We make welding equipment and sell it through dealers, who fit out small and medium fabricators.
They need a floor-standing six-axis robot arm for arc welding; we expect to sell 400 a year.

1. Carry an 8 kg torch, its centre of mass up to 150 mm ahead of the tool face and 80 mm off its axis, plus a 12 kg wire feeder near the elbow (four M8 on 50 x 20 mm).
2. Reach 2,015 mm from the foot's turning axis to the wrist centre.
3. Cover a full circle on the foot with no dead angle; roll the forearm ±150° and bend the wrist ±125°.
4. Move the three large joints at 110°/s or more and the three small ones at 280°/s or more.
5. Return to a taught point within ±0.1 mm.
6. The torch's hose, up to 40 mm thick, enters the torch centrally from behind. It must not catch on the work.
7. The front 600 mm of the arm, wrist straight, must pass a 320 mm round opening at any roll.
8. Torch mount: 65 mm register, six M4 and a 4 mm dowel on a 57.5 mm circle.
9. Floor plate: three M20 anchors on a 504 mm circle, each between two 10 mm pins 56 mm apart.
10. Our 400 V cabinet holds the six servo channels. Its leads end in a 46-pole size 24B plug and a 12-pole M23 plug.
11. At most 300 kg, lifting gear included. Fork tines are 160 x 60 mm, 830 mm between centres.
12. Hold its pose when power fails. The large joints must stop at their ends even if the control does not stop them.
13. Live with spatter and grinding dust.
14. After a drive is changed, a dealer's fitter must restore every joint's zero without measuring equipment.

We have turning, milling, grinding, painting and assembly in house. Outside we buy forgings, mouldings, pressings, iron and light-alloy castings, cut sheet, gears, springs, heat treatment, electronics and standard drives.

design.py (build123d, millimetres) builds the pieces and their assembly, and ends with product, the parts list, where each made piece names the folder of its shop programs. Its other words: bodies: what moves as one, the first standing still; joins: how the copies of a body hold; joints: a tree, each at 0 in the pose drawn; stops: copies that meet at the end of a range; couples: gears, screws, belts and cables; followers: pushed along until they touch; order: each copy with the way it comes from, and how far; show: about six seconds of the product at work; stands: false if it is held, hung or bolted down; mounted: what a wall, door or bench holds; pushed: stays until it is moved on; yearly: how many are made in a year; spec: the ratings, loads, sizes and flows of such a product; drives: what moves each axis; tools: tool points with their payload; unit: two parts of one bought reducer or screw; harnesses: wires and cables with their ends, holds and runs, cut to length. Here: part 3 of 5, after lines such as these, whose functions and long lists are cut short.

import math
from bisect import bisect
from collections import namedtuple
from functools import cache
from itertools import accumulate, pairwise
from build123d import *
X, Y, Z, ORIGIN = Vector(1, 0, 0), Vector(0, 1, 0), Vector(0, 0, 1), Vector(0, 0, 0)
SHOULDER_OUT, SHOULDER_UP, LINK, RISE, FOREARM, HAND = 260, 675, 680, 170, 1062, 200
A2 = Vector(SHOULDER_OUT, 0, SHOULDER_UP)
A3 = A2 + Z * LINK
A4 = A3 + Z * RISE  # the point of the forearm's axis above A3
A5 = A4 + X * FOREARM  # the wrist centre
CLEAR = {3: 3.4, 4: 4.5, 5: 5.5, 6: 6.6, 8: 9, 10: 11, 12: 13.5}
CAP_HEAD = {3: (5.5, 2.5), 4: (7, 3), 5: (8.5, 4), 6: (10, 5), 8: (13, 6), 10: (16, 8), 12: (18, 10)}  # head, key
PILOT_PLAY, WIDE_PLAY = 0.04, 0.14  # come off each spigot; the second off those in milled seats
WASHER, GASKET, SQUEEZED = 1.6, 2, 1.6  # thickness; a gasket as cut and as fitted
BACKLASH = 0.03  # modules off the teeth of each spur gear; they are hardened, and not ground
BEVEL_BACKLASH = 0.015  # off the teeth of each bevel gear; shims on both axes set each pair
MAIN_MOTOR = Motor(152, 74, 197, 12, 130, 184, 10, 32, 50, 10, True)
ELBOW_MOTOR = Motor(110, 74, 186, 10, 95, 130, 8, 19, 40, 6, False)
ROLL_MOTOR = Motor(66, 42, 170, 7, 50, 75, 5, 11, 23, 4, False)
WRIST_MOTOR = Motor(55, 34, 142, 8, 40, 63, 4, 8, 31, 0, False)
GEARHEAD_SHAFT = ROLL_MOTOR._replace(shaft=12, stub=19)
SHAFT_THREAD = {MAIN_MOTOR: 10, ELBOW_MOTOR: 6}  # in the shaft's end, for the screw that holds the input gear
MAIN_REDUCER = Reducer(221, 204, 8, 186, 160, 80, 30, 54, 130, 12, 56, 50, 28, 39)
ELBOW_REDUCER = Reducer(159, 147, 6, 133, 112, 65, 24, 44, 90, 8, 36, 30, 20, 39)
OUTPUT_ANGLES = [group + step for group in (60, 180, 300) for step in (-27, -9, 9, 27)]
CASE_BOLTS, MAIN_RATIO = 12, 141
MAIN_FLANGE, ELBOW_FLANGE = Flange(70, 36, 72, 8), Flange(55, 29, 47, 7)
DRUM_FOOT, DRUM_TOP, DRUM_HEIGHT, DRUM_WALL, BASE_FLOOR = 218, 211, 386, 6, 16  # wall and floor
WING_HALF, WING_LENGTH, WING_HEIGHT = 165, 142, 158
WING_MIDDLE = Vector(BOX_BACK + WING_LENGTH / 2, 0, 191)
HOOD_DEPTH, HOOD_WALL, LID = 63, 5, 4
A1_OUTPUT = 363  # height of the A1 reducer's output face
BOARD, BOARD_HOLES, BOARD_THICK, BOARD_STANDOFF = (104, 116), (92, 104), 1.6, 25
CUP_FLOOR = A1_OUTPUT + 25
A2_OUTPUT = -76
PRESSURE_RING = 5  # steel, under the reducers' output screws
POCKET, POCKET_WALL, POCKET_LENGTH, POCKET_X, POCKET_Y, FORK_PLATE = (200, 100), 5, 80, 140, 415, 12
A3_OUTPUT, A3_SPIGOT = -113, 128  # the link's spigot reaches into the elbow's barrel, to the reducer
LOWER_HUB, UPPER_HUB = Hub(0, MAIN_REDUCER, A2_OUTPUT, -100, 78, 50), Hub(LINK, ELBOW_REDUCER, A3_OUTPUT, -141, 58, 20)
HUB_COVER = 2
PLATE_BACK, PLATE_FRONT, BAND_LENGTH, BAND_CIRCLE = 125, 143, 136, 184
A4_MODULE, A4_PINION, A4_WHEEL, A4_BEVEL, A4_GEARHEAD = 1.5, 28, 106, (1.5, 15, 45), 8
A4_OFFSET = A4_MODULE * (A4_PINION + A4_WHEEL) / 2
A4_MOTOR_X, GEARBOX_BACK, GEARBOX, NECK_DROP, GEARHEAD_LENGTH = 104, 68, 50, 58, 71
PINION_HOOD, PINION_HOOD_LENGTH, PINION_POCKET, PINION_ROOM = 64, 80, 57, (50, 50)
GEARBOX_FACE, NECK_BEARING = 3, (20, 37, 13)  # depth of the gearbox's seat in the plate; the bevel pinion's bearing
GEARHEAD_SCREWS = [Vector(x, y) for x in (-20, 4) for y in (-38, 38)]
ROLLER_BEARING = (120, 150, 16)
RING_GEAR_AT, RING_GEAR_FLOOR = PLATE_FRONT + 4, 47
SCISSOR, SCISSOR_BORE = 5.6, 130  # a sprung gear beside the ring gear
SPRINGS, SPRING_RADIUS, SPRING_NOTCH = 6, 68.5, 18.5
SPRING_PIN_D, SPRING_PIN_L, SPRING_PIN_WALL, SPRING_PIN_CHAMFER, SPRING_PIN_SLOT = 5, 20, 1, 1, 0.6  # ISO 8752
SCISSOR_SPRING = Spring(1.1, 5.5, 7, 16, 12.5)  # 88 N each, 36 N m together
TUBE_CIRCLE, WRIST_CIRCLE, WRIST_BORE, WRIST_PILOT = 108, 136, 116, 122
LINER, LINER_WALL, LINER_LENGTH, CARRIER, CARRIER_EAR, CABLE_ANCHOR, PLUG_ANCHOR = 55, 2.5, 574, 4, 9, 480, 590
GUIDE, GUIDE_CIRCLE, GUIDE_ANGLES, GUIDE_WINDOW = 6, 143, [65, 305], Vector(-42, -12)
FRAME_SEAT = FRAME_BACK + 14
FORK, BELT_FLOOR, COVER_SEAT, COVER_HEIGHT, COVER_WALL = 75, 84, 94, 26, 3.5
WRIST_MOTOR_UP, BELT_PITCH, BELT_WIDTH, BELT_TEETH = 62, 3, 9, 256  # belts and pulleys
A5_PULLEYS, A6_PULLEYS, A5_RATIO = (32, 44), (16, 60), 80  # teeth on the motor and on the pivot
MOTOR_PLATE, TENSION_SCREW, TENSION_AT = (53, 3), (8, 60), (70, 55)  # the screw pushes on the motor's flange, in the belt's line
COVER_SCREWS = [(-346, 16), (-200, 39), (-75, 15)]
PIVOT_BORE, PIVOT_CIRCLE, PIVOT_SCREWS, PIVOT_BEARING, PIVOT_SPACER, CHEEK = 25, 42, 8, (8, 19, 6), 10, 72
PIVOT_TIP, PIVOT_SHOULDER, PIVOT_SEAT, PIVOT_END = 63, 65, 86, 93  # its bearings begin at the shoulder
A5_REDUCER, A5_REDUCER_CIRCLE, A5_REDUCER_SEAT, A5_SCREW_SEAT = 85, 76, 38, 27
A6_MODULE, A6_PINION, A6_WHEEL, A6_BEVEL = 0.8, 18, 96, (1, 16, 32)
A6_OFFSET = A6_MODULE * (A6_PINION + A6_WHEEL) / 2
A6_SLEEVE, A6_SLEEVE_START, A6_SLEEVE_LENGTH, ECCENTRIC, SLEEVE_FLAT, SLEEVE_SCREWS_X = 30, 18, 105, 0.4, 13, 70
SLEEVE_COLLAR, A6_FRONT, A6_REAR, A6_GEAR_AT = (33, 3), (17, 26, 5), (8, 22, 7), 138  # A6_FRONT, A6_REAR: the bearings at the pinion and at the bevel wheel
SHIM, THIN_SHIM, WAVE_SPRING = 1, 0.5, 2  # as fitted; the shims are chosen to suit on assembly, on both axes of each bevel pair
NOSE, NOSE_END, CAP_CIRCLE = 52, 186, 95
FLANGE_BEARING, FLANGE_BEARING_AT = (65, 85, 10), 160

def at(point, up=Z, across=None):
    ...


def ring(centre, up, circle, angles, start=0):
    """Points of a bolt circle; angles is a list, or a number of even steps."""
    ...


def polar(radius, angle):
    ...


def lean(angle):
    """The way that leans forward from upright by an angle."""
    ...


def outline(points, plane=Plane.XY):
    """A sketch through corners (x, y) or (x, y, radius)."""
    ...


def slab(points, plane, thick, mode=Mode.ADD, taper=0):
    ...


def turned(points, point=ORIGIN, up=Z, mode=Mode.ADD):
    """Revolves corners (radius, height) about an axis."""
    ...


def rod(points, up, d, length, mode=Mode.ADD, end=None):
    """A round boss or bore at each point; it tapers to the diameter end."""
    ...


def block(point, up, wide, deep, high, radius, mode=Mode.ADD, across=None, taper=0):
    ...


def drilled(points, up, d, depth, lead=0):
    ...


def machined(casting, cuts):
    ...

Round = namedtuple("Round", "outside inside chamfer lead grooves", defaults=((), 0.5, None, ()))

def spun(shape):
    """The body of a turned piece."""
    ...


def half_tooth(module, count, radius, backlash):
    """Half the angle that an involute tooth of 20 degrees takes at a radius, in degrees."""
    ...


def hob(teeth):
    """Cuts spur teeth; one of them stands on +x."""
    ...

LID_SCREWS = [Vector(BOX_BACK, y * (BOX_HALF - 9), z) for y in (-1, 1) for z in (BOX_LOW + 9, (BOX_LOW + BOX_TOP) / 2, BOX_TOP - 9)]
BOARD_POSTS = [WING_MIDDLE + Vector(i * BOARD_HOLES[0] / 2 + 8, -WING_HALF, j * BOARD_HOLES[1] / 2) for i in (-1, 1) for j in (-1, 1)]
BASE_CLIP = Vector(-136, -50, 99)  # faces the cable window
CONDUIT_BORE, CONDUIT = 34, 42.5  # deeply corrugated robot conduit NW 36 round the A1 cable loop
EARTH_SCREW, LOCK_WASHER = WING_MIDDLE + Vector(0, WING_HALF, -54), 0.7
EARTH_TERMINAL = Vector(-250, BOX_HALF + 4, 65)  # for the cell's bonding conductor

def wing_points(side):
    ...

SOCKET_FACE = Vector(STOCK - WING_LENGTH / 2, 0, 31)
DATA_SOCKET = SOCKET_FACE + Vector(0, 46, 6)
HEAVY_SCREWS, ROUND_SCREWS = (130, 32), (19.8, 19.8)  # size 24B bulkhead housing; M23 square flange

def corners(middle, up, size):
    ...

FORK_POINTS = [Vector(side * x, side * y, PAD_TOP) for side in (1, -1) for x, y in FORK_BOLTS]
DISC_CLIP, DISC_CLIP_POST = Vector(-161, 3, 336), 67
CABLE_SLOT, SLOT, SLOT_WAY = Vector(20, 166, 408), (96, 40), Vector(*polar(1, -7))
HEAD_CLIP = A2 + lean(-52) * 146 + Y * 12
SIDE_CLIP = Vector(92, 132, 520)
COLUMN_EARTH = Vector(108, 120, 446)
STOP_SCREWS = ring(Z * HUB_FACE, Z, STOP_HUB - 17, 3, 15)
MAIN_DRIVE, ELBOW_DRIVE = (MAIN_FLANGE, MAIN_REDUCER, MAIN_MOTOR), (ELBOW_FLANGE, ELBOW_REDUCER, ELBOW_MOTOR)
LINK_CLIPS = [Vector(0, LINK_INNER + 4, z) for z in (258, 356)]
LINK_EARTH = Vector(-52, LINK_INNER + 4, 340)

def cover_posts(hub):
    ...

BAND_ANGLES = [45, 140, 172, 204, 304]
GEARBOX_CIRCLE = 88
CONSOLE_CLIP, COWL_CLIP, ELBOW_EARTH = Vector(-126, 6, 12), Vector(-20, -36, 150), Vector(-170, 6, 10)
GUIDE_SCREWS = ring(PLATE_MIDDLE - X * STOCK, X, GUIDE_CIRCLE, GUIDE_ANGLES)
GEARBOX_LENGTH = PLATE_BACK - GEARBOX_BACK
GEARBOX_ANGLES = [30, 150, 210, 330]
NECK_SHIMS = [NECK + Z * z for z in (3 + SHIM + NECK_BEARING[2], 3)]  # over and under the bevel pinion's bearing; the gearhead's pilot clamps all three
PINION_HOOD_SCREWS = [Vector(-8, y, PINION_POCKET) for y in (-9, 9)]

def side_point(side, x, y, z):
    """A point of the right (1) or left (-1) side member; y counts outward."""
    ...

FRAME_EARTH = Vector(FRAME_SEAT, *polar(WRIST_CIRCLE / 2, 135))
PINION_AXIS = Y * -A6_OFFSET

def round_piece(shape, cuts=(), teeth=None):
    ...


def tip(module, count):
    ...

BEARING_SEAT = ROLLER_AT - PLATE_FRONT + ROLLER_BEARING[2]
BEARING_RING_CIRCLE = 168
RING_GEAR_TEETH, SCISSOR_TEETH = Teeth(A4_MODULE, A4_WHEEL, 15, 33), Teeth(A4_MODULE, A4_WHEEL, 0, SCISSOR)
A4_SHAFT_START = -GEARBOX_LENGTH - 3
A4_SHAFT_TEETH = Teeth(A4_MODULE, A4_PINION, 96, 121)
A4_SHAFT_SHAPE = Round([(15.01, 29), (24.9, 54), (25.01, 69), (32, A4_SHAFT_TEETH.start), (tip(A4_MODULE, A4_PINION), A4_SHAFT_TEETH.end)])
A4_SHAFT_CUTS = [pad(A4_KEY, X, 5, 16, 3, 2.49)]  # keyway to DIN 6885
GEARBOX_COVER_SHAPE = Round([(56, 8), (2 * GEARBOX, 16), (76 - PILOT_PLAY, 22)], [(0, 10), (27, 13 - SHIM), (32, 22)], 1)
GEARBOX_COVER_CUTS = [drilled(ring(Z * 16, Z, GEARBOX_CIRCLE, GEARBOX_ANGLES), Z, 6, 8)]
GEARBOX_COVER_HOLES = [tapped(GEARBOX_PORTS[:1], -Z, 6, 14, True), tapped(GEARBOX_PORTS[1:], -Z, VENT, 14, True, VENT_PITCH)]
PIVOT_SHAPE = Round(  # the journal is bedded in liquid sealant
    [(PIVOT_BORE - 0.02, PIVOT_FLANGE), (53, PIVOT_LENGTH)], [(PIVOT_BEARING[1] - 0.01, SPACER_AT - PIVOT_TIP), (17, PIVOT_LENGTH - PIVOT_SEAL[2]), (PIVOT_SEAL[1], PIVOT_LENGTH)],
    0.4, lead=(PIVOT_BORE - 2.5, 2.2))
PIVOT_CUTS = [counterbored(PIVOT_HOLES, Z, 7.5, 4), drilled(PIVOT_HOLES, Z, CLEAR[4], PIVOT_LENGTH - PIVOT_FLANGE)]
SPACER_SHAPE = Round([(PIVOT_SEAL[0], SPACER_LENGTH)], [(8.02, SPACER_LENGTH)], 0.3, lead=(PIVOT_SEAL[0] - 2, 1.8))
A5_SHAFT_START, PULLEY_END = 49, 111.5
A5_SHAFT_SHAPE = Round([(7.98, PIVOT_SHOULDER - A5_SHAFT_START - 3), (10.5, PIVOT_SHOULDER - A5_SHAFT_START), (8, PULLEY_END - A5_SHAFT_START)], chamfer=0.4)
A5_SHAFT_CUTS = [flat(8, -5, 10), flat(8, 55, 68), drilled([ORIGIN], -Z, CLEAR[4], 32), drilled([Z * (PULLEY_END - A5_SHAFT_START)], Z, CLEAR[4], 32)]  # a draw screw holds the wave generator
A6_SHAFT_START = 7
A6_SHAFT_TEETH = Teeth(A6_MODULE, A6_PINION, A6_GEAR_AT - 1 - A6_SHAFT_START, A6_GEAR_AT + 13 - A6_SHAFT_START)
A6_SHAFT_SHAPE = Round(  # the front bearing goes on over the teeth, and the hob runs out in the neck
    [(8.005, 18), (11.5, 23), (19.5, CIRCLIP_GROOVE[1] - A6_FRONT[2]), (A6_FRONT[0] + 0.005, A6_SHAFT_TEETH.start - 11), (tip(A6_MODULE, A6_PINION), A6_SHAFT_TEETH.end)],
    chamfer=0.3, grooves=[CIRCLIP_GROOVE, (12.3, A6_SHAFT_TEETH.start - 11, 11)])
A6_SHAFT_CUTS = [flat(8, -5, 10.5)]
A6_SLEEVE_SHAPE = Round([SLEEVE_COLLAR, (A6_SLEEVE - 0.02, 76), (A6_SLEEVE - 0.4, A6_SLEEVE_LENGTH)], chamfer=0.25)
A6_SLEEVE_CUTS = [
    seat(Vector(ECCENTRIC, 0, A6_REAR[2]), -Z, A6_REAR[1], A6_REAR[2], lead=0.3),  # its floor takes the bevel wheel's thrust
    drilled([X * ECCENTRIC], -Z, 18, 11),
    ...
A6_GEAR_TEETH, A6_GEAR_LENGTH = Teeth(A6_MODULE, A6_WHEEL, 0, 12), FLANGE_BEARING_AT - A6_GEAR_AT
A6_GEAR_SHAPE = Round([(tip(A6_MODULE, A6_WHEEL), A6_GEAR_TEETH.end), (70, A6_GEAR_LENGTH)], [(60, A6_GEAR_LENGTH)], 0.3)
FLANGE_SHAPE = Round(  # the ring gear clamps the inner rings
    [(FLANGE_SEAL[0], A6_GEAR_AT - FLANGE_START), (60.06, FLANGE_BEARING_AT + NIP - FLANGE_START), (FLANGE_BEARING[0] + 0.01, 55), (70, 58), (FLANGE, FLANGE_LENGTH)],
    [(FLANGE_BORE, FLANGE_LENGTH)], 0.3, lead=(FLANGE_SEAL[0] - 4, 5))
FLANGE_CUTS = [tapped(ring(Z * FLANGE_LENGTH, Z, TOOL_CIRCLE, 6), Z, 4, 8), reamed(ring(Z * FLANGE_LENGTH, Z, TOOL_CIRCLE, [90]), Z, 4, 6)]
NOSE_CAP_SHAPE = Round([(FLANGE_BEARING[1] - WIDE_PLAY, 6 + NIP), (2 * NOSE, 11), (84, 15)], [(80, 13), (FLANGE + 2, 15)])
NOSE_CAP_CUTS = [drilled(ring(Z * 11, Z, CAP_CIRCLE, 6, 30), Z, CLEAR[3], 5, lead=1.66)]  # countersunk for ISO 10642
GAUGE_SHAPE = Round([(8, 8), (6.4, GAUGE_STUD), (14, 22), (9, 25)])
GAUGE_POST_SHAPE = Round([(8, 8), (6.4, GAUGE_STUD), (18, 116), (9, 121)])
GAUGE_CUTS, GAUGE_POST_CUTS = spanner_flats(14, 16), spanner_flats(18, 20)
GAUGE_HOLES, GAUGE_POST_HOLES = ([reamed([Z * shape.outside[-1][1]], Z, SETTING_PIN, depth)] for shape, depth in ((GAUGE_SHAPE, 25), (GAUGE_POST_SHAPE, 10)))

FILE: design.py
def scissor_blank(stock=0):
    """The scissor gear without teeth, with stock on its bore and faces."""
    with BuildPart() as blank:
        with BuildSketch(Plane.XY.offset(-stock)):
            Circle(tip(A4_MODULE, A4_WHEEL) / 2)
            Circle(SCISSOR_BORE / 2 - stock, mode=Mode.SUBTRACT)
            with PolarLocations(SPRING_RADIUS - 3, SPRINGS):
                RectangleRounded(12, SPRING_NOTCH, 0.5, mode=Mode.SUBTRACT)
        extrude(amount=SCISSOR + 2 * stock)
    return blank.part


def make_scissor_gear():
    """Springs in its notches push off the ring gear's pins, so that the two gears hold both flanks of the A4 pinion's teeth"""
    with BuildPart() as gear:
        add(scissor_blank())
        hob(SCISSOR_TEETH)
    return gear.part


def make_scissor_spring():
    return sleeve(SCISSOR_SPRING.outer - 2 * SCISSOR_SPRING.wire, SCISSOR_SPRING.outer, SCISSOR_SPRING.fitted)


def make_a4_pinion_shaft():
    return round_piece(A4_SHAFT_SHAPE, A4_SHAFT_CUTS, A4_SHAFT_TEETH)


def make_a4_gearbox_cover():
    return round_piece(GEARBOX_COVER_SHAPE, GEARBOX_COVER_CUTS + GEARBOX_COVER_HOLES)


def make_pivot():
    return round_piece(PIVOT_SHAPE, PIVOT_CUTS)


def make_pivot_shim():
    """Sets the depth of the A6 bevel pinion on the right, and of the wave generator on the left"""
    with BuildPart() as shim:
        add(sleeve(PIVOT_BORE + 0.4, PIVOT_SHAPE.outside[-1][0], THIN_SHIM))
        rod(ring(ORIGIN, Z, PIVOT_CIRCLE, PIVOT_SCREWS), Z, CLEAR[4], THIN_SHIM, Mode.SUBTRACT)
    return shim.part


def make_pulley_spacer():
    """The hardened track of a pivot's seal."""
    return round_piece(SPACER_SHAPE)


def make_a5_input_shaft():
    return round_piece(A5_SHAFT_SHAPE, A5_SHAFT_CUTS)


def make_a6_pinion_shaft():
    return round_piece(A6_SHAFT_SHAPE, A6_SHAFT_CUTS, A6_SHAFT_TEETH)


def make_a6_sleeve():
    """Carries the A6 pinion's bearings off centre. Two set screws on its flat turn it to set the pinion's backlash, and lock it."""
    return round_piece(A6_SLEEVE_SHAPE, A6_SLEEVE_CUTS)


def make_a6_shim():
    """Lies under the sleeve's collar, and sets the bevel wheel"""
    return sleeve(A6_SLEEVE + 0.3, SLEEVE_COLLAR[0] + 0.3, THIN_SHIM)


def make_a6_ring_gear():
    return round_piece(A6_GEAR_SHAPE, teeth=A6_GEAR_TEETH)


def make_tool_flange():
    return round_piece(FLANGE_SHAPE, FLANGE_CUTS)


def make_nose_cap():
    return round_piece(NOSE_CAP_SHAPE, NOSE_CAP_CUTS)


def make_gauge_cartridge():
    return round_piece(GAUGE_SHAPE, GAUGE_CUTS + GAUGE_HOLES)


def make_gauge_post():
    return round_piece(GAUGE_POST_SHAPE, GAUGE_POST_CUTS + GAUGE_POST_HOLES)


LINER_TIES = [(FOREARM + FRAME_SEAT + 6 - x, angle) for x, angle in ((CABLE_ANCHOR, 180), (PLUG_ANCHOR, 90), (PLUG_ANCHOR, 270))]
LINER_CUTS = [drilled([way * (LINER / 2) + Z * z], way, 5, LINER_WALL + 1) for z, angle in LINER_TIES for way in (Vector(*polar(1, angle + a)) for a in (-14, 14))]  # for cable ties


def make_hose_liner():
    return machined(sleeve(LINER - 2 * LINER_WALL, LINER, LINER_LENGTH), LINER_CUTS)


def make_liner_carrier():
    """Welded round the liner's front end; the wrist motors' plugs stand in its two windows"""
    with BuildPart() as carrier:
        with BuildSketch():
            Circle(WRIST_PILOT / 2 - 0.2)
            with PolarLocations(WRIST_PILOT / 2, 2):
                Circle(CARRIER_EAR / 2 - 0.2)
            with BuildSketch(mode=Mode.SUBTRACT) as windows:
                Circle(WRIST_BORE / 2 - 1)
                Circle(LINER / 2 + 5, mode=Mode.SUBTRACT)
                Rectangle(WRIST_BORE + 10, 20, mode=Mode.SUBTRACT)
                fillet(windows.vertices(), 4)
            Circle(LINER / 2 + 0.1, mode=Mode.SUBTRACT)
        extrude(amount=CARRIER)
    return carrier.part


def make_liner_guide():
    """The liner's rear end turns in it; it leads the wrist's cables in, and keeps fingers out of the ring gear"""
    with BuildPart() as guide:
        ears = ring(ORIGIN, Z, GUIDE_CIRCLE, GUIDE_ANGLES)
        rod(ORIGIN, Z, 132, GUIDE)
        rod(ears, Z, 18, GUIDE)
        rod(X * A4_OFFSET, Z, 2 * GEARBOX + 4, GUIDE, Mode.SUBTRACT)
        rod(ORIGIN, Z, LINER + 0.8, GUIDE, Mode.SUBTRACT)
        rod(GUIDE_WINDOW, Z, 24, GUIDE, Mode.SUBTRACT)
        rod(ears, Z, CLEAR[5], GUIDE, Mode.SUBTRACT)
    return guide.part


def make_resolver_board():
    with BuildPart() as board:
        block(ORIGIN, Z, *BOARD, BOARD_THICK, 0)
        rod(corners(ORIGIN, Z, BOARD_HOLES), Z, 3.2, BOARD_THICK, Mode.SUBTRACT)
    return board.part


# ---------------------------------------------------------------- Standard parts

@cache
def sleeve(bore, outside, length, start=0):
    with BuildPart() as tube:
        turned([(bore / 2, start), (outside / 2, start), (outside / 2, start + length), (bore / 2, start + length)])
    return tube.part


def hexagon(flats, z, high, mode=Mode.ADD):
    slab([polar(flats / math.sqrt(3), 60 * k) for k in range(6)], Plane.XY.offset(z), high, mode)


@cache
def screw(standard, d, length):
    head, key = CAP_HEAD[d]
    shank = [(0, -length), (0.4 * d, -length), (d / 2, 0.1 * d - length)]
    top, key, crown = {
        "ISO4762": (d, key, [(d / 2, 0), (head / 2, 0), (head / 2, 0.9 * d), (0.45 * head, d), (0, d)]),
        "ISO7380": (0.55 * d, 0.6 * d, [(d / 2, 0), (0.95 * d, 0), (0.95 * d, 0.1 * d), (0.75 * d, 0.35 * d), (0.4 * d, 0.55 * d), (0, 0.55 * d)]),
        "ISO10642": (0, 2 * d / 3, [(d / 2, -0.62 * d), (1.12 * d, 0), (0, 0)]),
    }[standard]
    with BuildPart() as piece:
        turned(shank + crown)
        hexagon(key, top, -0.4 * d, Mode.SUBTRACT)
    return piece.part


def screw_plug(d, length, collar, high):  # DIN 908
    with BuildPart() as plug:
        turned([(0, -length), (d / 2 - 1, -length), (d / 2, 1 - length), (d / 2, 0), (collar / 2, 0), (collar / 2, high), (0, high)])
        hexagon(d / 2, high, -min(d / 2, 7), Mode.SUBTRACT)
    return plug.part


def taper_plug(d, length):  # DIN 906; the thread tapers 1 to 16, and is set in thread sealant
    with BuildPart() as plug:
        rod(ORIGIN, -Z, d, length, end=d - length / 16)
        chamfer(plug.edges().filter_by(GeomType.CIRCLE), 0.6)
        hexagon(d / 2, 0, -length / 2, Mode.SUBTRACT)
    return plug.part


def make_spring_pin():
    with BuildPart() as pin:
        with Locations((0, 0, -SPRING_PIN_L / 2)):
            Cylinder(SPRING_PIN_D / 2, SPRING_PIN_L)
            chamfer(pin.edges().filter_by(GeomType.CIRCLE), SPRING_PIN_CHAMFER, 0.5 * SPRING_PIN_WALL)
            Cylinder(SPRING_PIN_D / 2 - SPRING_PIN_WALL, SPRING_PIN_L, mode=Mode.SUBTRACT)
        with Locations((0, -SPRING_PIN_D / 2, -SPRING_PIN_L / 2)):
            Box(SPRING_PIN_SLOT, SPRING_PIN_D, SPRING_PIN_L, mode=Mode.SUBTRACT)
    return pin.part


def circlip(size):  # DIN 471
    inner, hanging = size.groove / 2, (Align.CENTER, Align.MAX)
    with BuildPart() as clip:
        with BuildSketch():
            with Locations((0, 0.2 * size.band)):
                Circle(inner + 0.8 * size.band)
            Rectangle(6 * size.hole, inner + size.lug + 1, align=hanging)
            Circle(inner + size.lug, mode=Mode.INTERSECT)
            Circle(inner, mode=Mode.SUBTRACT)
            Rectangle(2 * size.hole, inner + size.lug + 1, align=hanging, mode=Mode.SUBTRACT)
            with Locations(*[(side * 2 * size.hole, size.hole - inner - 0.8 * size.lug) for side in (-1, 1)]):
                Circle(size.hole / 2, mode=Mode.SUBTRACT)
        extrude(amount=size.thick)
    return clip.part


def make_grease_nipple():
    with BuildPart() as nipple:
        hexagon(7, 0, 3)
        rod(ORIGIN, -Z, 6, 6)
        rod(Z * 3, -Z, 5, 1.5, Mode.SUBTRACT, 2)
    return nipple.part


def make_grommet():
    """It is slit, closes round the cable set, and plugs the slot that the motors' plugs went through."""
    with BuildPart() as grommet:
        block(ORIGIN, -Z, *SLOT, 12, 18)
        block(ORIGIN, -Z, SLOT[0] - 6, SLOT[1] - 6, 12, 15, Mode.SUBTRACT)
        block(ORIGIN, Z, SLOT[0] + 8, SLOT[1] + 8, 3, 22)
        rod(ORIGIN, Z, 38, 14, end=35)
        rod(ORIGIN, Z, 31, 14, Mode.SUBTRACT)
    return grommet.part

def make_v_ring():
    """Stretched onto the drum, and drawn 0.4 into it; its lip is drawn 0.3 into the track, at z = 0."""
    with BuildPart() as seal:
        turned([(DRUM_TOP + r, z) for r, z in ((-0.4, -8), (3.5, -8), (3.5, -4.5), (2, -4), (6.5, -0.4), (6, 0.3), (-0.4, -3.2))])
    return seal.part


def o_ring(bore, cord):
    with BuildPart() as seal:
        Torus((bore + cord) / 2, cord / 2)
    return seal.part


def standoff(d, flats, length, stud):
    with BuildPart() as post:
        hexagon(flats, 0, length)
        rod(ORIGIN, -Z, d, stud)
        rod(Z * length, -Z, d, 2 * d, Mode.SUBTRACT)
    return post.part


def buffer(d, high, thread):
    with BuildPart() as piece:
        turned([(0, -12), (thread / 2, -12), (thread / 2, 0), (d / 2, 0), (d / 2, high, 2), (0, high)])
    return piece.part


def bearing_rings(bore, outside, width):
    """The inner ring, and the outer one with its rolling elements and shields."""
    land = bore + 0.32 * (outside - bore)
    with BuildPart() as outer:
        shield, rim = land / 2 + 0.03, outside / 2 - 0.15 * (outside - bore)
        turned([(shield, 0.3), (rim, 0.3), (rim, 0), (outside / 2, 0), (outside / 2, width), (rim, width), (rim, width - 0.3), (shield, width - 0.3)])
        chamfer(outer.edges().filter_by(GeomType.CIRCLE).group_by(SortBy.RADIUS)[-1], 0.3)
    return round_piece(Round([(land, width)], [(bore, width)], 0.3)), outer.part


def shaft_seal(shaft, outside, width):
    r, h = shaft / 2, (outside - shaft) / 2
    shape = [(0.93, 0), (1, 0.1), (1, 0.9), (0.93, 1), (0.72, 1), (0.72, 0.28), (0.4, 0.28), (0.36, 0.5), (0.42, 0.95), (0.23, 0.95), (0, 0.72), (0.2, 0.28), (0.22, 0)]
    with BuildPart() as seal:
        turned([(r + a * h, b * width) for a, b in shape])
    return seal.part


def sealing_cap(d):
    return round_piece(Round([(d, 7)], [(0, 2), (d - 5, 7)]))


def make_parallel_key():
    with BuildPart() as key:
        block(ORIGIN, Z, 5, 16, 5, 2.49)
    return key.part


def clip_middle(d):
    """The middle of the bundle in a P-clip whose screw stands at the origin."""
    return Vector(-d / 2 - 9, 0, d / 2 + 2.8)


def p_clip(d):
    with BuildPart() as clip:
        rod(clip_middle(d) - Y * 7.5, Y, d + 5.6, 15)
        slab([(clip_middle(d).X, -7.5), (7.5, -7.5, 6), (7.5, 7.5, 6), (clip_middle(d).X, 7.5)], Plane.XY, 2)
        rod(clip_middle(d) - Y * 7.5, Y, d, 15, Mode.SUBTRACT)
        rod(ORIGIN, Z, 6.4, 2, Mode.SUBTRACT)
    return clip.part


CLAMP_MIDDLE = Z * (CONDUIT / 2 + 13)


def make_pipe_clamp():
    """Closed round the conduit on the bench; its nut is drawn against the column's post from above."""
    with BuildPart() as clamp:
        hexagon(13, 0, 12.5)
        rod(CLAMP_MIDDLE - Y * 10, Y, CONDUIT + 6, 20)
        rod(CLAMP_MIDDLE - Y * 10, Y, CONDUIT, 20, Mode.SUBTRACT)
        rod(ORIGIN, Z, 8, 10, Mode.SUBTRACT)
    return clamp.part


def make_motor_socket():  # bulkhead housing 24B with its contact insert
    with BuildPart() as socket:
        block(ORIGIN, Z, 140, 43, 4, 4)
        block(ORIGIN, Z, 116, 39, 29, 4)
        block(ORIGIN, -Z, 104, 32, 8, 5)
        rod(corners(ORIGIN, Z, HEAVY_SCREWS), Z, CLEAR[4], 4, Mode.SUBTRACT)
    return socket.part


def make_motor_plug():  # hood 24B with a side entry and its gland
    with BuildPart() as plug:
        slab([(-60, 22), (60, 22), (60, 108, 6), (-60, 104, 8)], Plane.XZ.offset(-21.5), 43)
        block(ORIGIN, Z, 116, 39, 29, 4, Mode.SUBTRACT)
        rod(Vector(58, 0, 86), X, 32, 38)
        rod(Vector(-58, 0, 52), -X, 14, 26)
    return plug.part


def make_data_socket():  # M23 socket with a square flange
    with BuildPart() as socket:
        block(ORIGIN, Z, 26, 26, 3, 2.5)
        turned([(0, -10), (9.5, -10), (9.5, 0), (10, 0), (10, 22), (11, 22), (11, 46), (9, 46), (9, 34), (0, 34)])
        rod(corners(ORIGIN, Z, ROUND_SCREWS), Z, 3.2, 3, Mode.SUBTRACT)
    return socket.part


# ---------------------------------------------------------------- Servo motors: flange on z = 0, shaft along +z

Socket = namedtuple("Socket", "foot out way d stand")  # an angled socket; its mouth lies SOCKET_REACH along way
SOCKET_REACH = 30
MOTOR_SOCKETS = {  # power, then resolver
    MAIN_MOTOR: [Socket(Vector(18, y, -MAIN_MOTOR.length), -Z, X, 26, 18) for y in (-20, 20)],
    ELBOW_MOTOR: [Socket(Vector(x, -55, z), -Y, -Z, 23, 34) for x, z in ((-14, -100), (14, -140))],
    ROLL_MOTOR: [Socket(Vector(33, 0, -140), X, Z, 22, 44), Socket(Vector(33, 0, -88), X, Z, 20, 21)],
    WRIST_MOTOR: [],
}
MOTOR_SEAMS = {ROLL_MOTOR: (-76, -132)}  # between the sections of the housing
WRIST_SOCKETS = [Vector(-WRIST_MOTOR.square / 2 - 6, -17, z) for z in (-FORK + 11, -FORK - 11)]  # straight, toward the forearm


def keyed(motor, z, length, mode=Mode.ADD, play=0):
    """The key of a motor's shaft, or with play its keyway."""
    block(Vector(motor.shaft / 2 - motor.key / 8, 0, z), Z, 0.8 * motor.key + play, motor.key + play / 10, length, 0, mode)


def motor_parts(motor):
    """Housing, rotor, stator, brake and resolver."""
    a, b, long, room = motor.square / 2, motor.flat / 2, motor.length, 0.82 * motor.square
    quarter = [(a, b), (b, a)] if motor.octagon else [(a, b, 2), (b, b, 3), (b, a, 2)]
    around = [(*tuple(Vector(*p[:2]).rotate(Axis.Z, 90 * k))[:2], *p[2:]) for k in range(4) for p in quarter]
    tail = 26 if motor is ELBOW_MOTOR else 0
    with BuildPart() as housing:
        slab(around, Plane.XY, tail - long)
        if tail:
            block(Z * (tail - long), -Z, 92, 92, tail - 5, 18)
            rod(Z * (5 - long), -Z, 26, 5)
        block(ORIGIN, -Z, motor.square, motor.square, motor.flange, motor.square / 16)
        turned([(0, 0), (motor.pilot / 2 - 0.01, 0), (motor.pilot / 2 - 0.01, 2.5), (motor.pilot / 2 - 0.5, 3), (0, 3)])
        rod(ring(ORIGIN, Z, motor.circle, 4, 45), -Z, CLEAR[motor.bolt] if motor.key else motor.bolt, motor.flange, Mode.SUBTRACT)
        for z in MOTOR_SEAMS.get(motor, ()):
            with BuildSketch(Plane.XY.offset(z)):
                Rectangle(motor.square + 2, motor.square + 2)
                Rectangle(motor.square - 2, motor.square - 2, mode=Mode.SUBTRACT)
            extrude(amount=1.5, mode=Mode.SUBTRACT)
        for s in MOTOR_SOCKETS[motor]:
            rod(s.foot - s.out, s.out, s.d - 3, s.stand + 1)
            rod(s.foot + s.out * s.stand + s.way * SOCKET_REACH, -s.way, s.d, SOCKET_REACH + 20)
        if motor is WRIST_MOTOR:
            rod(WRIST_SOCKETS, X, 16, 18)
        rod(Z * -motor.flange, -Z, room, 0.82 * long - motor.flange, Mode.SUBTRACT)
        rod(Z * -motor.flange, -Z, room / 2, 0.95 * long - motor.flange, Mode.SUBTRACT)
        rod(Z * 3, -Z, motor.shaft + 0.06, motor.flange + 3, Mode.SUBTRACT)
    with BuildPart() as rotor:
        r, drum = motor.shaft / 2, room / 4 - 0.5
        turned([(0, -0.94 * long), (r, -0.94 * long), (r, -0.54 * long), (drum, -0.54 * long), (drum, -0.16 * long), (r, -0.16 * long), (r, motor.stub - 0.5), (r - 0.5, motor.stub), (0, motor.stub)])
        if motor.key:
            keyed(motor, 8, motor.stub - 11)
        else:
            block(Vector(r, 0, 8), Z, 1, 8, motor.stub, 0, Mode.SUBTRACT)
        if motor in SHAFT_THREAD:
            rod(Z * motor.stub, -Z, SHAFT_THREAD[motor], 2 * SHAFT_THREAD[motor], Mode.SUBTRACT)
    with BuildPart() as stator:
        gap, out = room / 4, room / 2
        turned([(gap, -0.16 * long), (gap + 2, -0.16 * long), (gap + 2, -0.09 * long, 2), (out - 2, -0.09 * long, 2), (out - 2, -0.16 * long), (out, -0.16 * long),
                (out, -0.54 * long), (out - 2, -0.54 * long), (out - 2, -0.61 * long, 2), (gap + 2, -0.61 * long, 2), (gap + 2, -0.54 * long), (gap, -0.54 * long)])
    brake = sleeve(motor.shaft + 0.06, room, 0.16 * long, -0.82 * long)
    resolver = sleeve(motor.shaft + 0.6, room / 2, 0.1 * long, -0.95 * long)
    return housing.part, rotor.part, stator.part, brake, resolver


# ---------------------------------------------------------------- Reducers and gears

def cycloid_parts(flange, reducer, motor):
    """Case, output, input gear, main bearing, disc and crank; the output face lies on z = 0 and looks down."""
    body_r, out_r, long = reducer.body / 2 - 0.01, reducer.output / 2 - 0.01, reducer.length  # both h7
    race, pins, crank_at = 0.94 * reducer.body / 2, 0.84 * reducer.body / 2, reducer.output / 4
    cranks, posts = ring(ORIGIN, Z, 2 * crank_at, 3), ring(Z * reducer.front, Z, 2.3 * crank_at, 3, 60)
    planet, middle = 2 * crank_at - reducer.sun - 0.6, reducer.back - reducer.front
    with BuildPart() as case:
        turned([(out_r + 0.1, 4), (body_r - 1, 4), (body_r, 5), (body_r, reducer.front), (reducer.rim / 2, reducer.front), (reducer.rim / 2, reducer.back), (body_r, reducer.back),
                (body_r, long - 3), (body_r - 1, long - 2), (race, long - 2), (race, reducer.back + 2), (pins, reducer.back + 2), (pins, reducer.front - 2), (race, reducer.front - 2), (race, 10), (out_r + 0.1, 10)])
        rod(ring(Z * reducer.front, Z, 2 * pins, reducer.lobes + 1), Z, 0.08 * pins, middle)
        rod(ring(ORIGIN, Z, reducer.circle, CASE_BOLTS), Z, CLEAR[reducer.bolt], long, Mode.SUBTRACT)
    with BuildPart() as output:
        turned([(reducer.bore / 2, 0), (out_r - 0.5, 0), (out_r, 0.5), (out_r, 10), (out_r - 4, 10), (out_r - 4, reducer.front), (reducer.bore / 2, reducer.front)])
        rod(posts, Z, 0.5 * crank_at, middle)
        add(sleeve(reducer.bore, 2 * out_r - 8, long - reducer.back, reducer.back))
        rod([p + Z * 5 for p in cranks], Z, planet + 2, 12, Mode.SUBTRACT)
        rod([p + Z * 5 for p in cranks], Z, 0.4 * crank_at, long, Mode.SUBTRACT)
        rod(ring(ORIGIN, Z, reducer.out_circle, OUTPUT_ANGLES), Z, reducer.out_bolt, 1.5 * reducer.out_bolt + 2, Mode.SUBTRACT)
    with BuildPart() as gear:  # from the motor's flange, along its shaft
        reach, (head, _), bolt = reducer.back + flange.height - 6, CAP_HEAD[SHAFT_THREAD[motor]], SHAFT_THREAD[motor]
        bore = [(motor.shaft + 0.02, motor.stub - 4), (CLEAR[bolt], reach - 4 - bolt), (head + 1, reach - 4)]
        spun(Round([(reducer.hub, motor.stub + 6), (reducer.sun - 4, reach - 21), (reducer.sun, reach - 4)], bore))
        keyed(motor, 0, motor.stub - 4, Mode.SUBTRACT, 0.4)
    with BuildPart() as disc:
        with BuildSketch():
            with BuildLine():
                step, crest = 360 / reducer.lobes, 0.955 * pins
                for k in range(reducer.lobes):
                    ThreePointArc(polar(0.96 * crest, k * step), polar(crest, (k + 0.5) * step), polar(0.96 * crest, (k + 1) * step))
            make_face()
            Circle(reducer.hub / 2 + 1, mode=Mode.SUBTRACT)
        extrude(amount=middle / 2 - 0.5)
        rod(cranks, Z, 0.55 * crank_at, middle, Mode.SUBTRACT)
        rod([p - Z * reducer.front for p in posts], Z, 0.62 * crank_at, middle, Mode.SUBTRACT)
    with BuildPart() as crank:
        rod(cranks[0] + Z * 6, Z, planet, 10)
        rod(cranks[0] + Z * 6, Z, 0.4 * crank_at, long - 8)
        rod(cranks[0] + Z * reducer.front, Z, 0.55 * crank_at, middle)
    return case.part, output.part, gear.part, sleeve(2 * out_r - 7.9, 2 * race, reducer.front - 12), disc.part, crank.part


def gearhead_parts():
    """Case, output and sun of the A4 planetary gearhead; its output flange lies on z = 0."""
    holes, recess = ring(ORIGIN, Z, ROLL_MOTOR.circle, 4, 45), 4 - GEARHEAD_LENGTH
    with BuildPart() as case:
        turned([(0, 3), (19.5, 3), (19.98, 2.5), (19.98, 0), (31, 0), (31, -GEARHEAD_LENGTH), (0, -GEARHEAD_LENGTH)])
        block(ORIGIN, -Z, 64, 64, 8, 5)
        block(X * -8, -Z, 38, 88, 8, 6)
        block(Z * -GEARHEAD_LENGTH, Z, ROLL_MOTOR.square, ROLL_MOTOR.square, 12, 5)
        rod(GEARHEAD_SCREWS, -Z, CLEAR[5], 8, Mode.SUBTRACT)
        rod([p - Z * GEARHEAD_LENGTH for p in holes], Z, 5, 12, Mode.SUBTRACT)
        turned([(0, 3), (8.53, 3), (8.53, -18), (24, -18), (24, -44), (11.03, -44), (11.03, recess), (25, recess), (25, -GEARHEAD_LENGTH), (0, -GEARHEAD_LENGTH)], mode=Mode.SUBTRACT)
    with BuildPart() as output:
        r, end = GEARHEAD_SHAFT.shaft / 2, GEARHEAD_SHAFT.stub
        turned([(0, end), (r - 0.5, end), (r, end - 0.5), (r, 3), (8.5, 3), (8.5, -18.1), (22, -18.1), (22, -28), (0, -28)])
        rod(ring(Z * -28, Z, 27, 3), -Z, 20, 14)
        keyed(GEARHEAD_SHAFT, 4, 14)
    with BuildPart() as sun:
        turned([(0, -29), (3.2, -29), (3.2, -44), (11, -44), (11, recess + 1), (5.5, recess + 1), (5.5, recess + 19), (0, recess + 19)])
        keyed(ROLL_MOTOR, recess + 1, 18, Mode.SUBTRACT, 0.4)
    return case.part, output.part, sun.part


def strain_wave_parts():
    """Case, output with its flexspline, and wave generator of the A5 reducer."""
    face = FORK - A5_REDUCER_SEAT
    holes = ring(ORIGIN, Z, A5_REDUCER_CIRCLE, 8, 22.5)
    with BuildPart() as case:
        spun(Round([(A5_REDUCER - PILOT_PLAY, face - 3)], [(62.4, 14), (64, 20.9), (67.06, face - 3)], 0.3))
        rod(holes, Z, CLEAR[4], face, Mode.SUBTRACT)
        rod([p + Z * A5_SCREW_SEAT for p in holes], Z, 7.4, face, Mode.SUBTRACT)
    with BuildPart() as output:
        turned([(30.4, 2), (31, 2), (31, 21), (33.5, 21), (33.5, face), (12.5, face), (12.5, 24), (7, 24), (7, 21), (30.4, 21)])
        rod(ring(Z * face, Z, PIVOT_CIRCLE, PIVOT_SCREWS), -Z, 4, 8, Mode.SUBTRACT)
    with BuildPart() as wave:
        floor = A5_SHAFT_START - A5_REDUCER_SEAT
        turned([(2, 3), (30.3, 3), (30.3, 12), (8, 12), (8, 20), (4, 20), (4, floor), (2, floor)])
        block(Vector(4.5, 0, floor), Z, 2, 6, 9, 0)
    return case.part, output.part, wave.part


def bevel(module, count, mate, width, phase, hub):
    """The toothed body of a straight bevel gear above its apex; hub: its corners (radius, z) from the heel to the axis."""
    cone = math.atan2(count, mate)
    reach, virtual = module * count / 2 / math.sin(cone), count / math.cos(cone)
    toe = 1 - width / reach
    heel = lambda h: (reach * math.sin(cone) + h * module * math.cos(cone), reach * math.cos(cone) - h * module * math.sin(cone))
    root, under = heel(-1.3), heel(-2.2)
    turned([(0, under[1] * toe), (under[0] * toe, under[1] * toe), (root[0] * toe, root[1] * toe), root, under, *hub])
    side = []
    for h in (-1.6, -0.5, 0, 0.5, 1):
        radius = module * (virtual / 2 + h)
        side.append(Vector(heel(h)[0], radius * math.radians(half_tooth(module, virtual, radius, BEVEL_BACKLASH)), heel(h)[1]))
    section = side + [Vector(p.X, -p.Y, p.Z) for p in side[::-1]]
    tooth = Solid.make_loft([Wire.make_polygon([p * k for p in section]) for k in (0.995, toe + 0.005)], True)
    with PolarLocations(0, count, phase):
        add(tooth)


A4_SHAFT_TURN, A6_SHAFT_TURN = 180 / A4_PINION, 180 / A6_PINION  # half a pitch, for the mesh


def make_a4_bevel_pinion():
    """It runs in a bearing of its own; the gearhead's keyed shaft only drives it."""
    shoulder, stem = -NECK_SHIMS[0].Z, NECK_BEARING[0] / 2 + 0.005
    end, floor = shoulder + NECK_BEARING[2], NECK_DROP - GEARHEAD_SHAFT.stub - 1
    with BuildPart() as gear:
        bevel(*A4_BEVEL, 10, 0, [(12, 37), (12, shoulder), (stem, shoulder), (stem, end - 0.5), (stem - 0.5, end), (0, end)])
        rod(Z * floor, Z, GEARHEAD_SHAFT.shaft + 0.02, end - floor, Mode.SUBTRACT)
        keyed(GEARHEAD_SHAFT, floor + 1, end - floor, Mode.SUBTRACT, 0.2)
    return gear.part


def make_a4_bevel_wheel():
    module, pinion, wheel = A4_BEVEL
    with BuildPart() as gear:
        bevel(module, wheel, pinion, 10, 90 + A4_SHAFT_TURN, [(30, 19), (17, 19), (17, 28), (10, 28), (10, 30), (0, 30)])
        rod(Z * 10, Z, 32, 4)
        rod(ORIGIN, Z, 15, 60, Mode.SUBTRACT)
        block(X * 7.3, Z, 5, 5, 60, 0, Mode.SUBTRACT)
    return gear.part


def make_a6_bevel_pinion():
    end = PULLEY_END - A6_OFFSET
    with BuildPart() as gear:
        bevel(*A6_BEVEL, 6, 180 / A6_BEVEL[1], [(5.25, 17.5), (5.25, PIVOT_SHOULDER - A6_OFFSET), (4, PIVOT_SHOULDER - A6_OFFSET), (4, end), (0, end)])
        block(Vector(4, 0, end - 8), Z, 1, 8, 8, 0, Mode.SUBTRACT)
    return gear.part


def make_a6_bevel_wheel():
    module, pinion, wheel = A6_BEVEL
    with BuildPart() as gear:
        bevel(module, wheel, pinion, 6, -A6_SHAFT_TURN, [(14, 11.5), (8, 11.5), (8, 16), (6.2, 16), (6.2, A6_SLEEVE_START), (0, A6_SLEEVE_START)])
        rod(ORIGIN, Z, 7.99, 30, Mode.SUBTRACT)
        block(Vector(4, 0, A6_SHAFT_START), Z, 1, 4.5, 10, 0)
    return gear.part


def pitch_radius(teeth):
    return teeth * BELT_PITCH / (2 * math.pi)


def belt_span(pulleys):
    """The distance between two pulleys that the belt's length gives."""
    small, big = map(pitch_radius, pulleys)
    free = BELT_PITCH * (BELT_TEETH - sum(pulleys) / 2) / 4
    return free + math.sqrt(free ** 2 - (big - small) ** 2 / 2)


def timing_belt(pulleys):
    """HTD 3M: the driven pulley at the origin, the motor on +x."""
    span, (small, big) = belt_span(pulleys), map(pitch_radius, pulleys)
    slant = math.degrees(math.asin((big - small) / span))
    with BuildPart() as loop:
        with BuildSketch():
            for height, mode in ((0.8, Mode.ADD), (-0.38, Mode.SUBTRACT)):
                a, b = Vector(*polar(big + height, 90 - slant)), Vector(*polar(small + height, 90 - slant)) + X * span
                with BuildLine():
                    Line(a, b)
                    ThreePointArc(b, (span + small + height, 0), (b.X, -b.Y))
                    Line((b.X, -b.Y), (a.X, -a.Y))
                    ThreePointArc((a.X, -a.Y), (-big - height, 0), a)
                make_face(mode=mode)
            rack = [(BELT_PITCH * k + u, big - h) for k in range(4, int(span / BELT_PITCH) - 2) for u, h in ((-1.1, 0.3), (-0.5, 1.5), (0.5, 1.5), (1.1, 0.3))]
            upper = outline([(rack[0][0], big), *rack, (rack[-1][0], big)]).rotate(Axis.Z, -slant)
            add([upper, mirror(upper, Plane.XZ, mode=Mode.PRIVATE)])
        extrude(amount=BELT_WIDTH)
    return loop.part


PULLEY_FACE, PULLEY_FLANGE, PULLEY_HUB = 10.3, 1.2, 6
PULLEY_WIDTH = PULLEY_FACE + 2 * PULLEY_FLANGE
SET_SCREW = Vector(3.5, 0, PULLEY_WIDTH + PULLEY_HUB / 2)  # its tip, on the shaft's flat


def pulley(teeth):
    outside = pitch_radius(teeth) - 0.38
    with BuildPart() as wheel:
        with BuildSketch():
            Circle(outside)
            with PolarLocations(outside - 0.3, teeth):
                Circle(0.95, mode=Mode.SUBTRACT)
        extrude(amount=PULLEY_WIDTH)
        rod([ORIGIN, Z * (PULLEY_WIDTH - PULLEY_FLANGE)], Z, 2 * outside + 4, PULLEY_FLANGE)
        rod(Z * PULLEY_WIDTH, Z, 16, PULLEY_HUB)
        rod(ORIGIN, Z, 8, 30, Mode.SUBTRACT)
        rod(SET_SCREW - X, X, 4, 8, Mode.SUBTRACT)
    return wheel.part


def set_screw(d, length):  # ISO 4026
    with BuildPart() as piece:
        turned([(0, -length), (d / 2 - 0.5, -length), (d / 2, 0.5 - length), (d / 2, 0), (0, 0)])
        hexagon(d / 2, 0, -0.4 * d, Mode.SUBTRACT)
    return piece.part


# ---------------------------------------------------------------- Where the pieces stand

def ahead(x, y=0):
    """A point on or beside the forearm's axis, x ahead of A3."""
    return A4 + Vector(x, y, 0)


def point_of(place, point):
    return (place * Pos(point)).position


def way_of(place, way):
    return point_of(place, way) - place.position


A1_REDUCER_AT, A2_REDUCER_AT, A3_REDUCER_AT = at(Z * A1_OUTPUT, -Z), at(A2 + Y * A2_OUTPUT, Y), at(A3 + Y * A3_OUTPUT, Y)
A2_FLANGE_SEAT, A3_FLANGE_SEAT = A2 + Y * (A2_OUTPUT + MAIN_REDUCER.back), A3 + Y * (A3_OUTPUT + ELBOW_REDUCER.back)
A4_APEX, GEARBOX_AT = ahead(A4_MOTOR_X, A4_OFFSET), ahead(PLATE_BACK, A4_OFFSET)
GEARHEAD_AT = at(A4_APEX - Z * NECK_DROP)
A4_SHAFT_AT = at(GEARBOX_AT + X * A4_SHAFT_START, X, Y.rotate(Axis.X, A4_SHAFT_TURN))
A6_ACROSS = Y.rotate(Axis.X, A6_SHAFT_TURN)
A6_APEX = A5 + PINION_AXIS
A6_FRONT_BEARING = A6_APEX + X * (A6_SLEEVE_START + A6_SLEEVE_LENGTH - A6_FRONT[2])
RING_GEAR_PLACE = at(ahead(RING_GEAR_AT), X)
SCISSOR_TURN = math.degrees(2 * BACKLASH / A4_WHEEL)  # onto the pinion's flanks
BAND_AT, PINION_HOOD_AT, GEARBOX_COVER_AT = at(ahead(PLATE_FRONT), X), at(ahead(PLATE_FRONT, A4_OFFSET), X), at(GEARBOX_AT - X * (GEARBOX_LENGTH + 16), X)
EARTHS = {  # body: seat, way, and the way that the wire leaves
    "base": (EARTH_SCREW, Y, Z), "column": (COLUMN_EARTH, Y, -X), "link": (A2 + LINK_EARTH, Y, -Z), "elbow": (A3 + ELBOW_EARTH, Y, Z),
    "forearm": (A5 + FRAME_EARTH, X, Y.rotate(Axis.X, -70)),
}
BELTS = {-1: A5_PULLEYS, 1: A6_PULLEYS}
SIDES = (-1, 1)  # A5 is driven on the left, A6 on the right


def wrist_motor_point(side, y):
    return A5 + side_point(side, -math.sqrt(belt_span(BELTS[side]) ** 2 - WRIST_MOTOR_UP ** 2), y, WRIST_MOTOR_UP)


def on_pivot(side, y):
    return at(A5 - Y * side * y, Y * -side)


def tension_screw_at(side):
    front = wrist_motor_point(side, FORK).X - A5.X + WRIST_MOTOR.square / 2
    return at(A5 + side_point(side, front + TENSION_SCREW[1], *TENSION_AT), X)


def belt_at(side):
    y = COVER_SEAT + (PULLEY_WIDTH - BELT_WIDTH) / 2
    return at(on_pivot(side, y).position, Y * -side, wrist_motor_point(side, y) - on_pivot(side, y).position)


MOTOR_AT = {
    1: at(Z * (CUP_FLOOR + MAIN_FLANGE.height), -Z, Y),
    2: at(A2_FLANGE_SEAT + Y * MAIN_FLANGE.height, -Y, -X),
    3: at(A3_FLANGE_SEAT + Y * ELBOW_FLANGE.height, -Y),
    4: at(A4_APEX - Z * (NECK_DROP + GEARHEAD_LENGTH)),
    5: at(wrist_motor_point(-1, FORK), Y),
    6: at(wrist_motor_point(1, FORK), -Y),
}
MOTOR_PULLEYS = [at(wrist_motor_point(side, COVER_SEAT + PULLEY_WIDTH), Y * side) for side in SIDES]
MOTOR_HOOD_AT, DATA_HOOD_AT = (at(WING_MIDDLE + way * (WING_HALF + SQUEEZED), way) for way in (Y, -Y))
MOTOR_SOCKET_AT, DATA_SOCKET_AT = at(point_of(MOTOR_HOOD_AT, SOCKET_FACE), -X, -Z), at(point_of(DATA_HOOD_AT, DATA_SOCKET), -X)
BOARD_AT = at((BOARD_POSTS[0] + BOARD_POSTS[3]) / 2 - Y * (BOARD_STANDOFF + BOARD_THICK), Y)
CLAMP_AT = at(DISC_CLIP, -Z)
CLIPS = {  # bundle size, place
    "floor": (CONDUIT, at(BASE_CLIP, -X, Z)),
    "side": (22, at(SIDE_CLIP, Y, lean(115))),
    "head": (22, at(HEAD_CLIP, Y, -lean(-52))),
    "link low": (22, at(A2 + LINK_CLIPS[0], Y)),
    "link high": (22, at(A2 + LINK_CLIPS[1], Y)),
    "console": (22, at(A3 + CONSOLE_CLIP, Y, lean(112))),
    "cowl": (16, at(A3 + COWL_CLIP, Y, Z)),
}


def bolt_ring(place, z, up, circle, angles, start=0):
    """The places of a ring of screws in a piece's own frame."""
    return [place * at(p, Z * up) for p in ring(Z * z, Z, circle, angles, start)]


def standing(points, up, lift=0):
    return [at(p + up * lift, up) for p in points]


def motor_screws(axis, motor):
    return bolt_ring(MOTOR_AT[axis], -motor.flange, -1, motor.circle, 4, 45)


def gear_screw(axis, flange, reducer, motor):
    return [MOTOR_AT[axis] * Pos(Z * (reducer.back + flange.height - 6 - SHAFT_THREAD[motor]))]


CAP, BUTTON, SUNK = "ISO4762", "ISO7380", "ISO10642"
SCREWS = {  # body, size, places; cap screws are class 12.9, their washers 300 HV, and all screws go in with thread locker
    "A1 case screw": ("base", (CAP, 8, 40), bolt_ring(A1_REDUCER_AT, MAIN_REDUCER.front, -1, MAIN_REDUCER.circle, CASE_BOLTS)),
    "Lid screw": ("base", (BUTTON, 5, 12), standing(LID_SCREWS, -X, LID + SQUEEZED)),
    "Motor hood screw": ("base", (CAP, 5, 40), standing(wing_points(1), Y, 32 + SQUEEZED)),
    "Data hood screw": ("base", (CAP, 5, 40), standing(wing_points(-1), -Y, 32 + SQUEEZED)),
    "Motor socket screw": ("base", (CAP, 4, 10), [MOTOR_SOCKET_AT * at(p) for p in corners(Z * 4, Z, HEAVY_SCREWS)]),
    "Data socket screw": ("base", (CAP, 3, 8), [DATA_SOCKET_AT * at(p) for p in corners(Z * 3, Z, ROUND_SCREWS)]),
    "Board screw": ("base", (CAP, 3, 6), standing(BOARD_POSTS, -Y, BOARD_STANDOFF + BOARD_THICK)),
    **{f"{link.capitalize()} earth screw": (link, (CAP, 6, 10), standing([point], way, LOCK_WASHER)) for link, (point, way, _) in EARTHS.items()},
    "Earth terminal screw": ("base", (CAP, 8, 12), standing([EARTH_TERMINAL], Y, WASHER)),
    "Floor clip screw": ("base", (CAP, 6, 12), [CLIPS["floor"][1] * Pos(Z * 2)]),
    "A1 output screw": ("column", (CAP, 12, 45), bolt_ring(A1_REDUCER_AT, A1_OUTPUT - CUP_FLOOR - PRESSURE_RING, -1, MAIN_REDUCER.out_circle, OUTPUT_ANGLES)),
    "A1 flange screw": ("column", (CAP, 8, 55), bolt_ring(Pos(Z * CUP_FLOOR), MAIN_FLANGE.ring, 1, MAIN_REDUCER.circle, CASE_BOLTS)),
    "A1 motor screw": ("column", (CAP, 10, 30), motor_screws(1, MAIN_MOTOR)),
    "A2 case screw": ("column", (CAP, 8, 75), bolt_ring(at(A2_FLANGE_SEAT, Y), MAIN_FLANGE.ring, 1, MAIN_REDUCER.circle, CASE_BOLTS)),
    "A2 motor screw": ("column", (CAP, 10, 30), motor_screws(2, MAIN_MOTOR)),
    "Fork screw": ("column", (CAP, 12, 30), standing(FORK_POINTS, Z, FORK_PLATE + 2.5)),
    "Disc clamp screw": ("column", (CAP, 8, 75), standing([DISC_CLIP], Z, DISC_CLIP_POST)),
    "Stop ring screw": ("column", (CAP, 8, 16), standing(STOP_SCREWS, -Z, 2)),
    "Column clip screw": ("column", (CAP, 6, 12), [CLIPS[name][1] * Pos(Z * 2) for name in ("side", "head")]),
    "A2 output screw": ("link", (CAP, 12, 45), bolt_ring(A2_REDUCER_AT, LOWER_HUB.seat - A2_OUTPUT - PRESSURE_RING, -1, MAIN_REDUCER.out_circle, OUTPUT_ANGLES)),
    "A3 output screw": ("link", (CAP, 8, 45), bolt_ring(A3_REDUCER_AT, UPPER_HUB.seat - A3_OUTPUT - PRESSURE_RING, -1, ELBOW_REDUCER.out_circle, OUTPUT_ANGLES)),
    "Hub cover screw": ("link", (BUTTON, 5, 10), standing([A2 + p - Y * hub.standoff for hub in (LOWER_HUB, UPPER_HUB) for p in cover_posts(hub)], -Y, HUB_COVER)),
    "Link clip screw": ("link", (CAP, 6, 12), [CLIPS[name][1] * Pos(Z * 2) for name in ("link low", "link high")]),
    "A3 case screw": ("elbow", (CAP, 6, 70), bolt_ring(at(A3_FLANGE_SEAT, Y), ELBOW_FLANGE.ring, 1, ELBOW_REDUCER.circle, CASE_BOLTS)),
    "A3 motor screw": ("elbow", (CAP, 8, 25), motor_screws(3, ELBOW_MOTOR)),
    "Band screw": ("elbow", (CAP, 8, 35), bolt_ring(at(ahead(PLATE_BACK), X), 0, -1, BAND_CIRCLE, BAND_ANGLES)),
    "Bearing ring screw": ("elbow", (CAP, 6, 30), bolt_ring(at(ahead(PLATE_FRONT), X), BEARING_SEAT + 18, 1, BEARING_RING_CIRCLE, 8)),
    "Gearbox screw": ("elbow", (CAP, 5, 80), bolt_ring(at(GEARBOX_AT, X), -GEARBOX_LENGTH - 8, -1, GEARBOX_CIRCLE, GEARBOX_ANGLES)),
    "Pinion hood screw": ("elbow", (CAP, 5, 16), [PINION_HOOD_AT * place for place in standing(PINION_HOOD_SCREWS, -Z, PINION_POCKET - PINION_ROOM[1])]),
    "Gearhead screw": ("elbow", (CAP, 5, 16), [GEARHEAD_AT * place for place in standing(GEARHEAD_SCREWS, -Z, 8)]),
    "A4 motor screw": ("elbow", (CAP, 5, 16), motor_screws(4, ROLL_MOTOR)),
    "Elbow clip screw": ("elbow", (CAP, 6, 12), [CLIPS[name][1] * Pos(Z * 2) for name in ("console", "cowl")]),
    "Guide screw": ("elbow", (CAP, 5, 16), standing([A3 + p for p in GUIDE_SCREWS], -X, GUIDE)),
    "Ring gear screw": ("forearm", (CAP, 6, 60), bolt_ring(at(ahead(RING_GEAR_AT), X), RING_GEAR_FLOOR, -1, TUBE_CIRCLE, 12)),
    "Wrist screw": ("forearm", (CAP, 6, 25), bolt_ring(at(A5, X), FRAME_SEAT, 1, WRIST_CIRCLE, 8, 22.5)),
    "A5 motor screw": ("forearm", (CAP, 4, 20), bolt_ring(MOTOR_AT[5], BELT_FLOOR - FORK + MOTOR_PLATE[1], 1, WRIST_MOTOR.circle, 4, 45)),
    "A6 motor screw": ("forearm", (CAP, 4, 20), bolt_ring(MOTOR_AT[6], BELT_FLOOR - FORK + MOTOR_PLATE[1], 1, WRIST_MOTOR.circle, 4, 45)),
    "Left pivot screw": ("forearm", (CAP, 4, 20), bolt_ring(on_pivot(-1, PIVOT_END), -4, 1, PIVOT_CIRCLE, PIVOT_SCREWS)),
    "Right pivot screw": ("forearm", (CAP, 4, 10), bolt_ring(on_pivot(1, PIVOT_END), -4, 1, PIVOT_CIRCLE, PIVOT_SCREWS)),
    "Left cover screw": ("forearm", (CAP, 4, 20), [on_pivot(-1, COVER_SEAT) * Pos(*p, 13) for p in COVER_SCREWS]),
    "Right cover screw": ("forearm", (CAP, 4, 20), [on_pivot(1, COVER_SEAT) * Pos(*p, 13) for p in COVER_SCREWS]),
    "A5 case screw": ("hand", (CAP, 4, 35), bolt_ring(on_pivot(-1, A5_REDUCER_SEAT), A5_SCREW_SEAT, 1, A5_REDUCER_CIRCLE, 8, 22.5)),
    "A5 draw screw": ("A5 input", (CAP, 4, 70), [on_pivot(-1, PULLEY_END)]),
    "A1 gear screw": ("A1 rotor", (CAP, 10, 70), gear_screw(1, *MAIN_DRIVE)),
    "A2 gear screw": ("A2 rotor", (CAP, 10, 70), gear_screw(2, *MAIN_DRIVE)),
    "A3 gear screw": ("A3 rotor", (CAP, 6, 55), gear_screw(3, *ELBOW_DRIVE)),
    "Nose cap screw": ("hand", (SUNK, 3, 12), bolt_ring(at(A5, X), NOSE_END + 5, 1, CAP_CIRCLE, 6, 30)),
}


def screws(name):
    _, size, places = SCREWS[name]
    return [place * screw(*size) for place in places]


def under(name):
    """The places of the washers under a group of screws."""
    return [place * Pos(Z * -WASHER) for place in SCREWS[name][2]]

if __name__ == "__main__":
    main_motor, elbow_motor, roll_motor, wrist_motor = (motor_parts(m) for m in (MAIN_MOTOR, ELBOW_MOTOR, ROLL_MOTOR, WRIST_MOTOR))
    main_reducer, elbow_reducer = cycloid_parts(*MAIN_DRIVE), cycloid_parts(*ELBOW_DRIVE)
    gearhead, strain_wave = gearhead_parts(), strain_wave_parts()
    roller, thin = bearing_rings(*ROLLER_BEARING), bearing_rings(*FLANGE_BEARING)
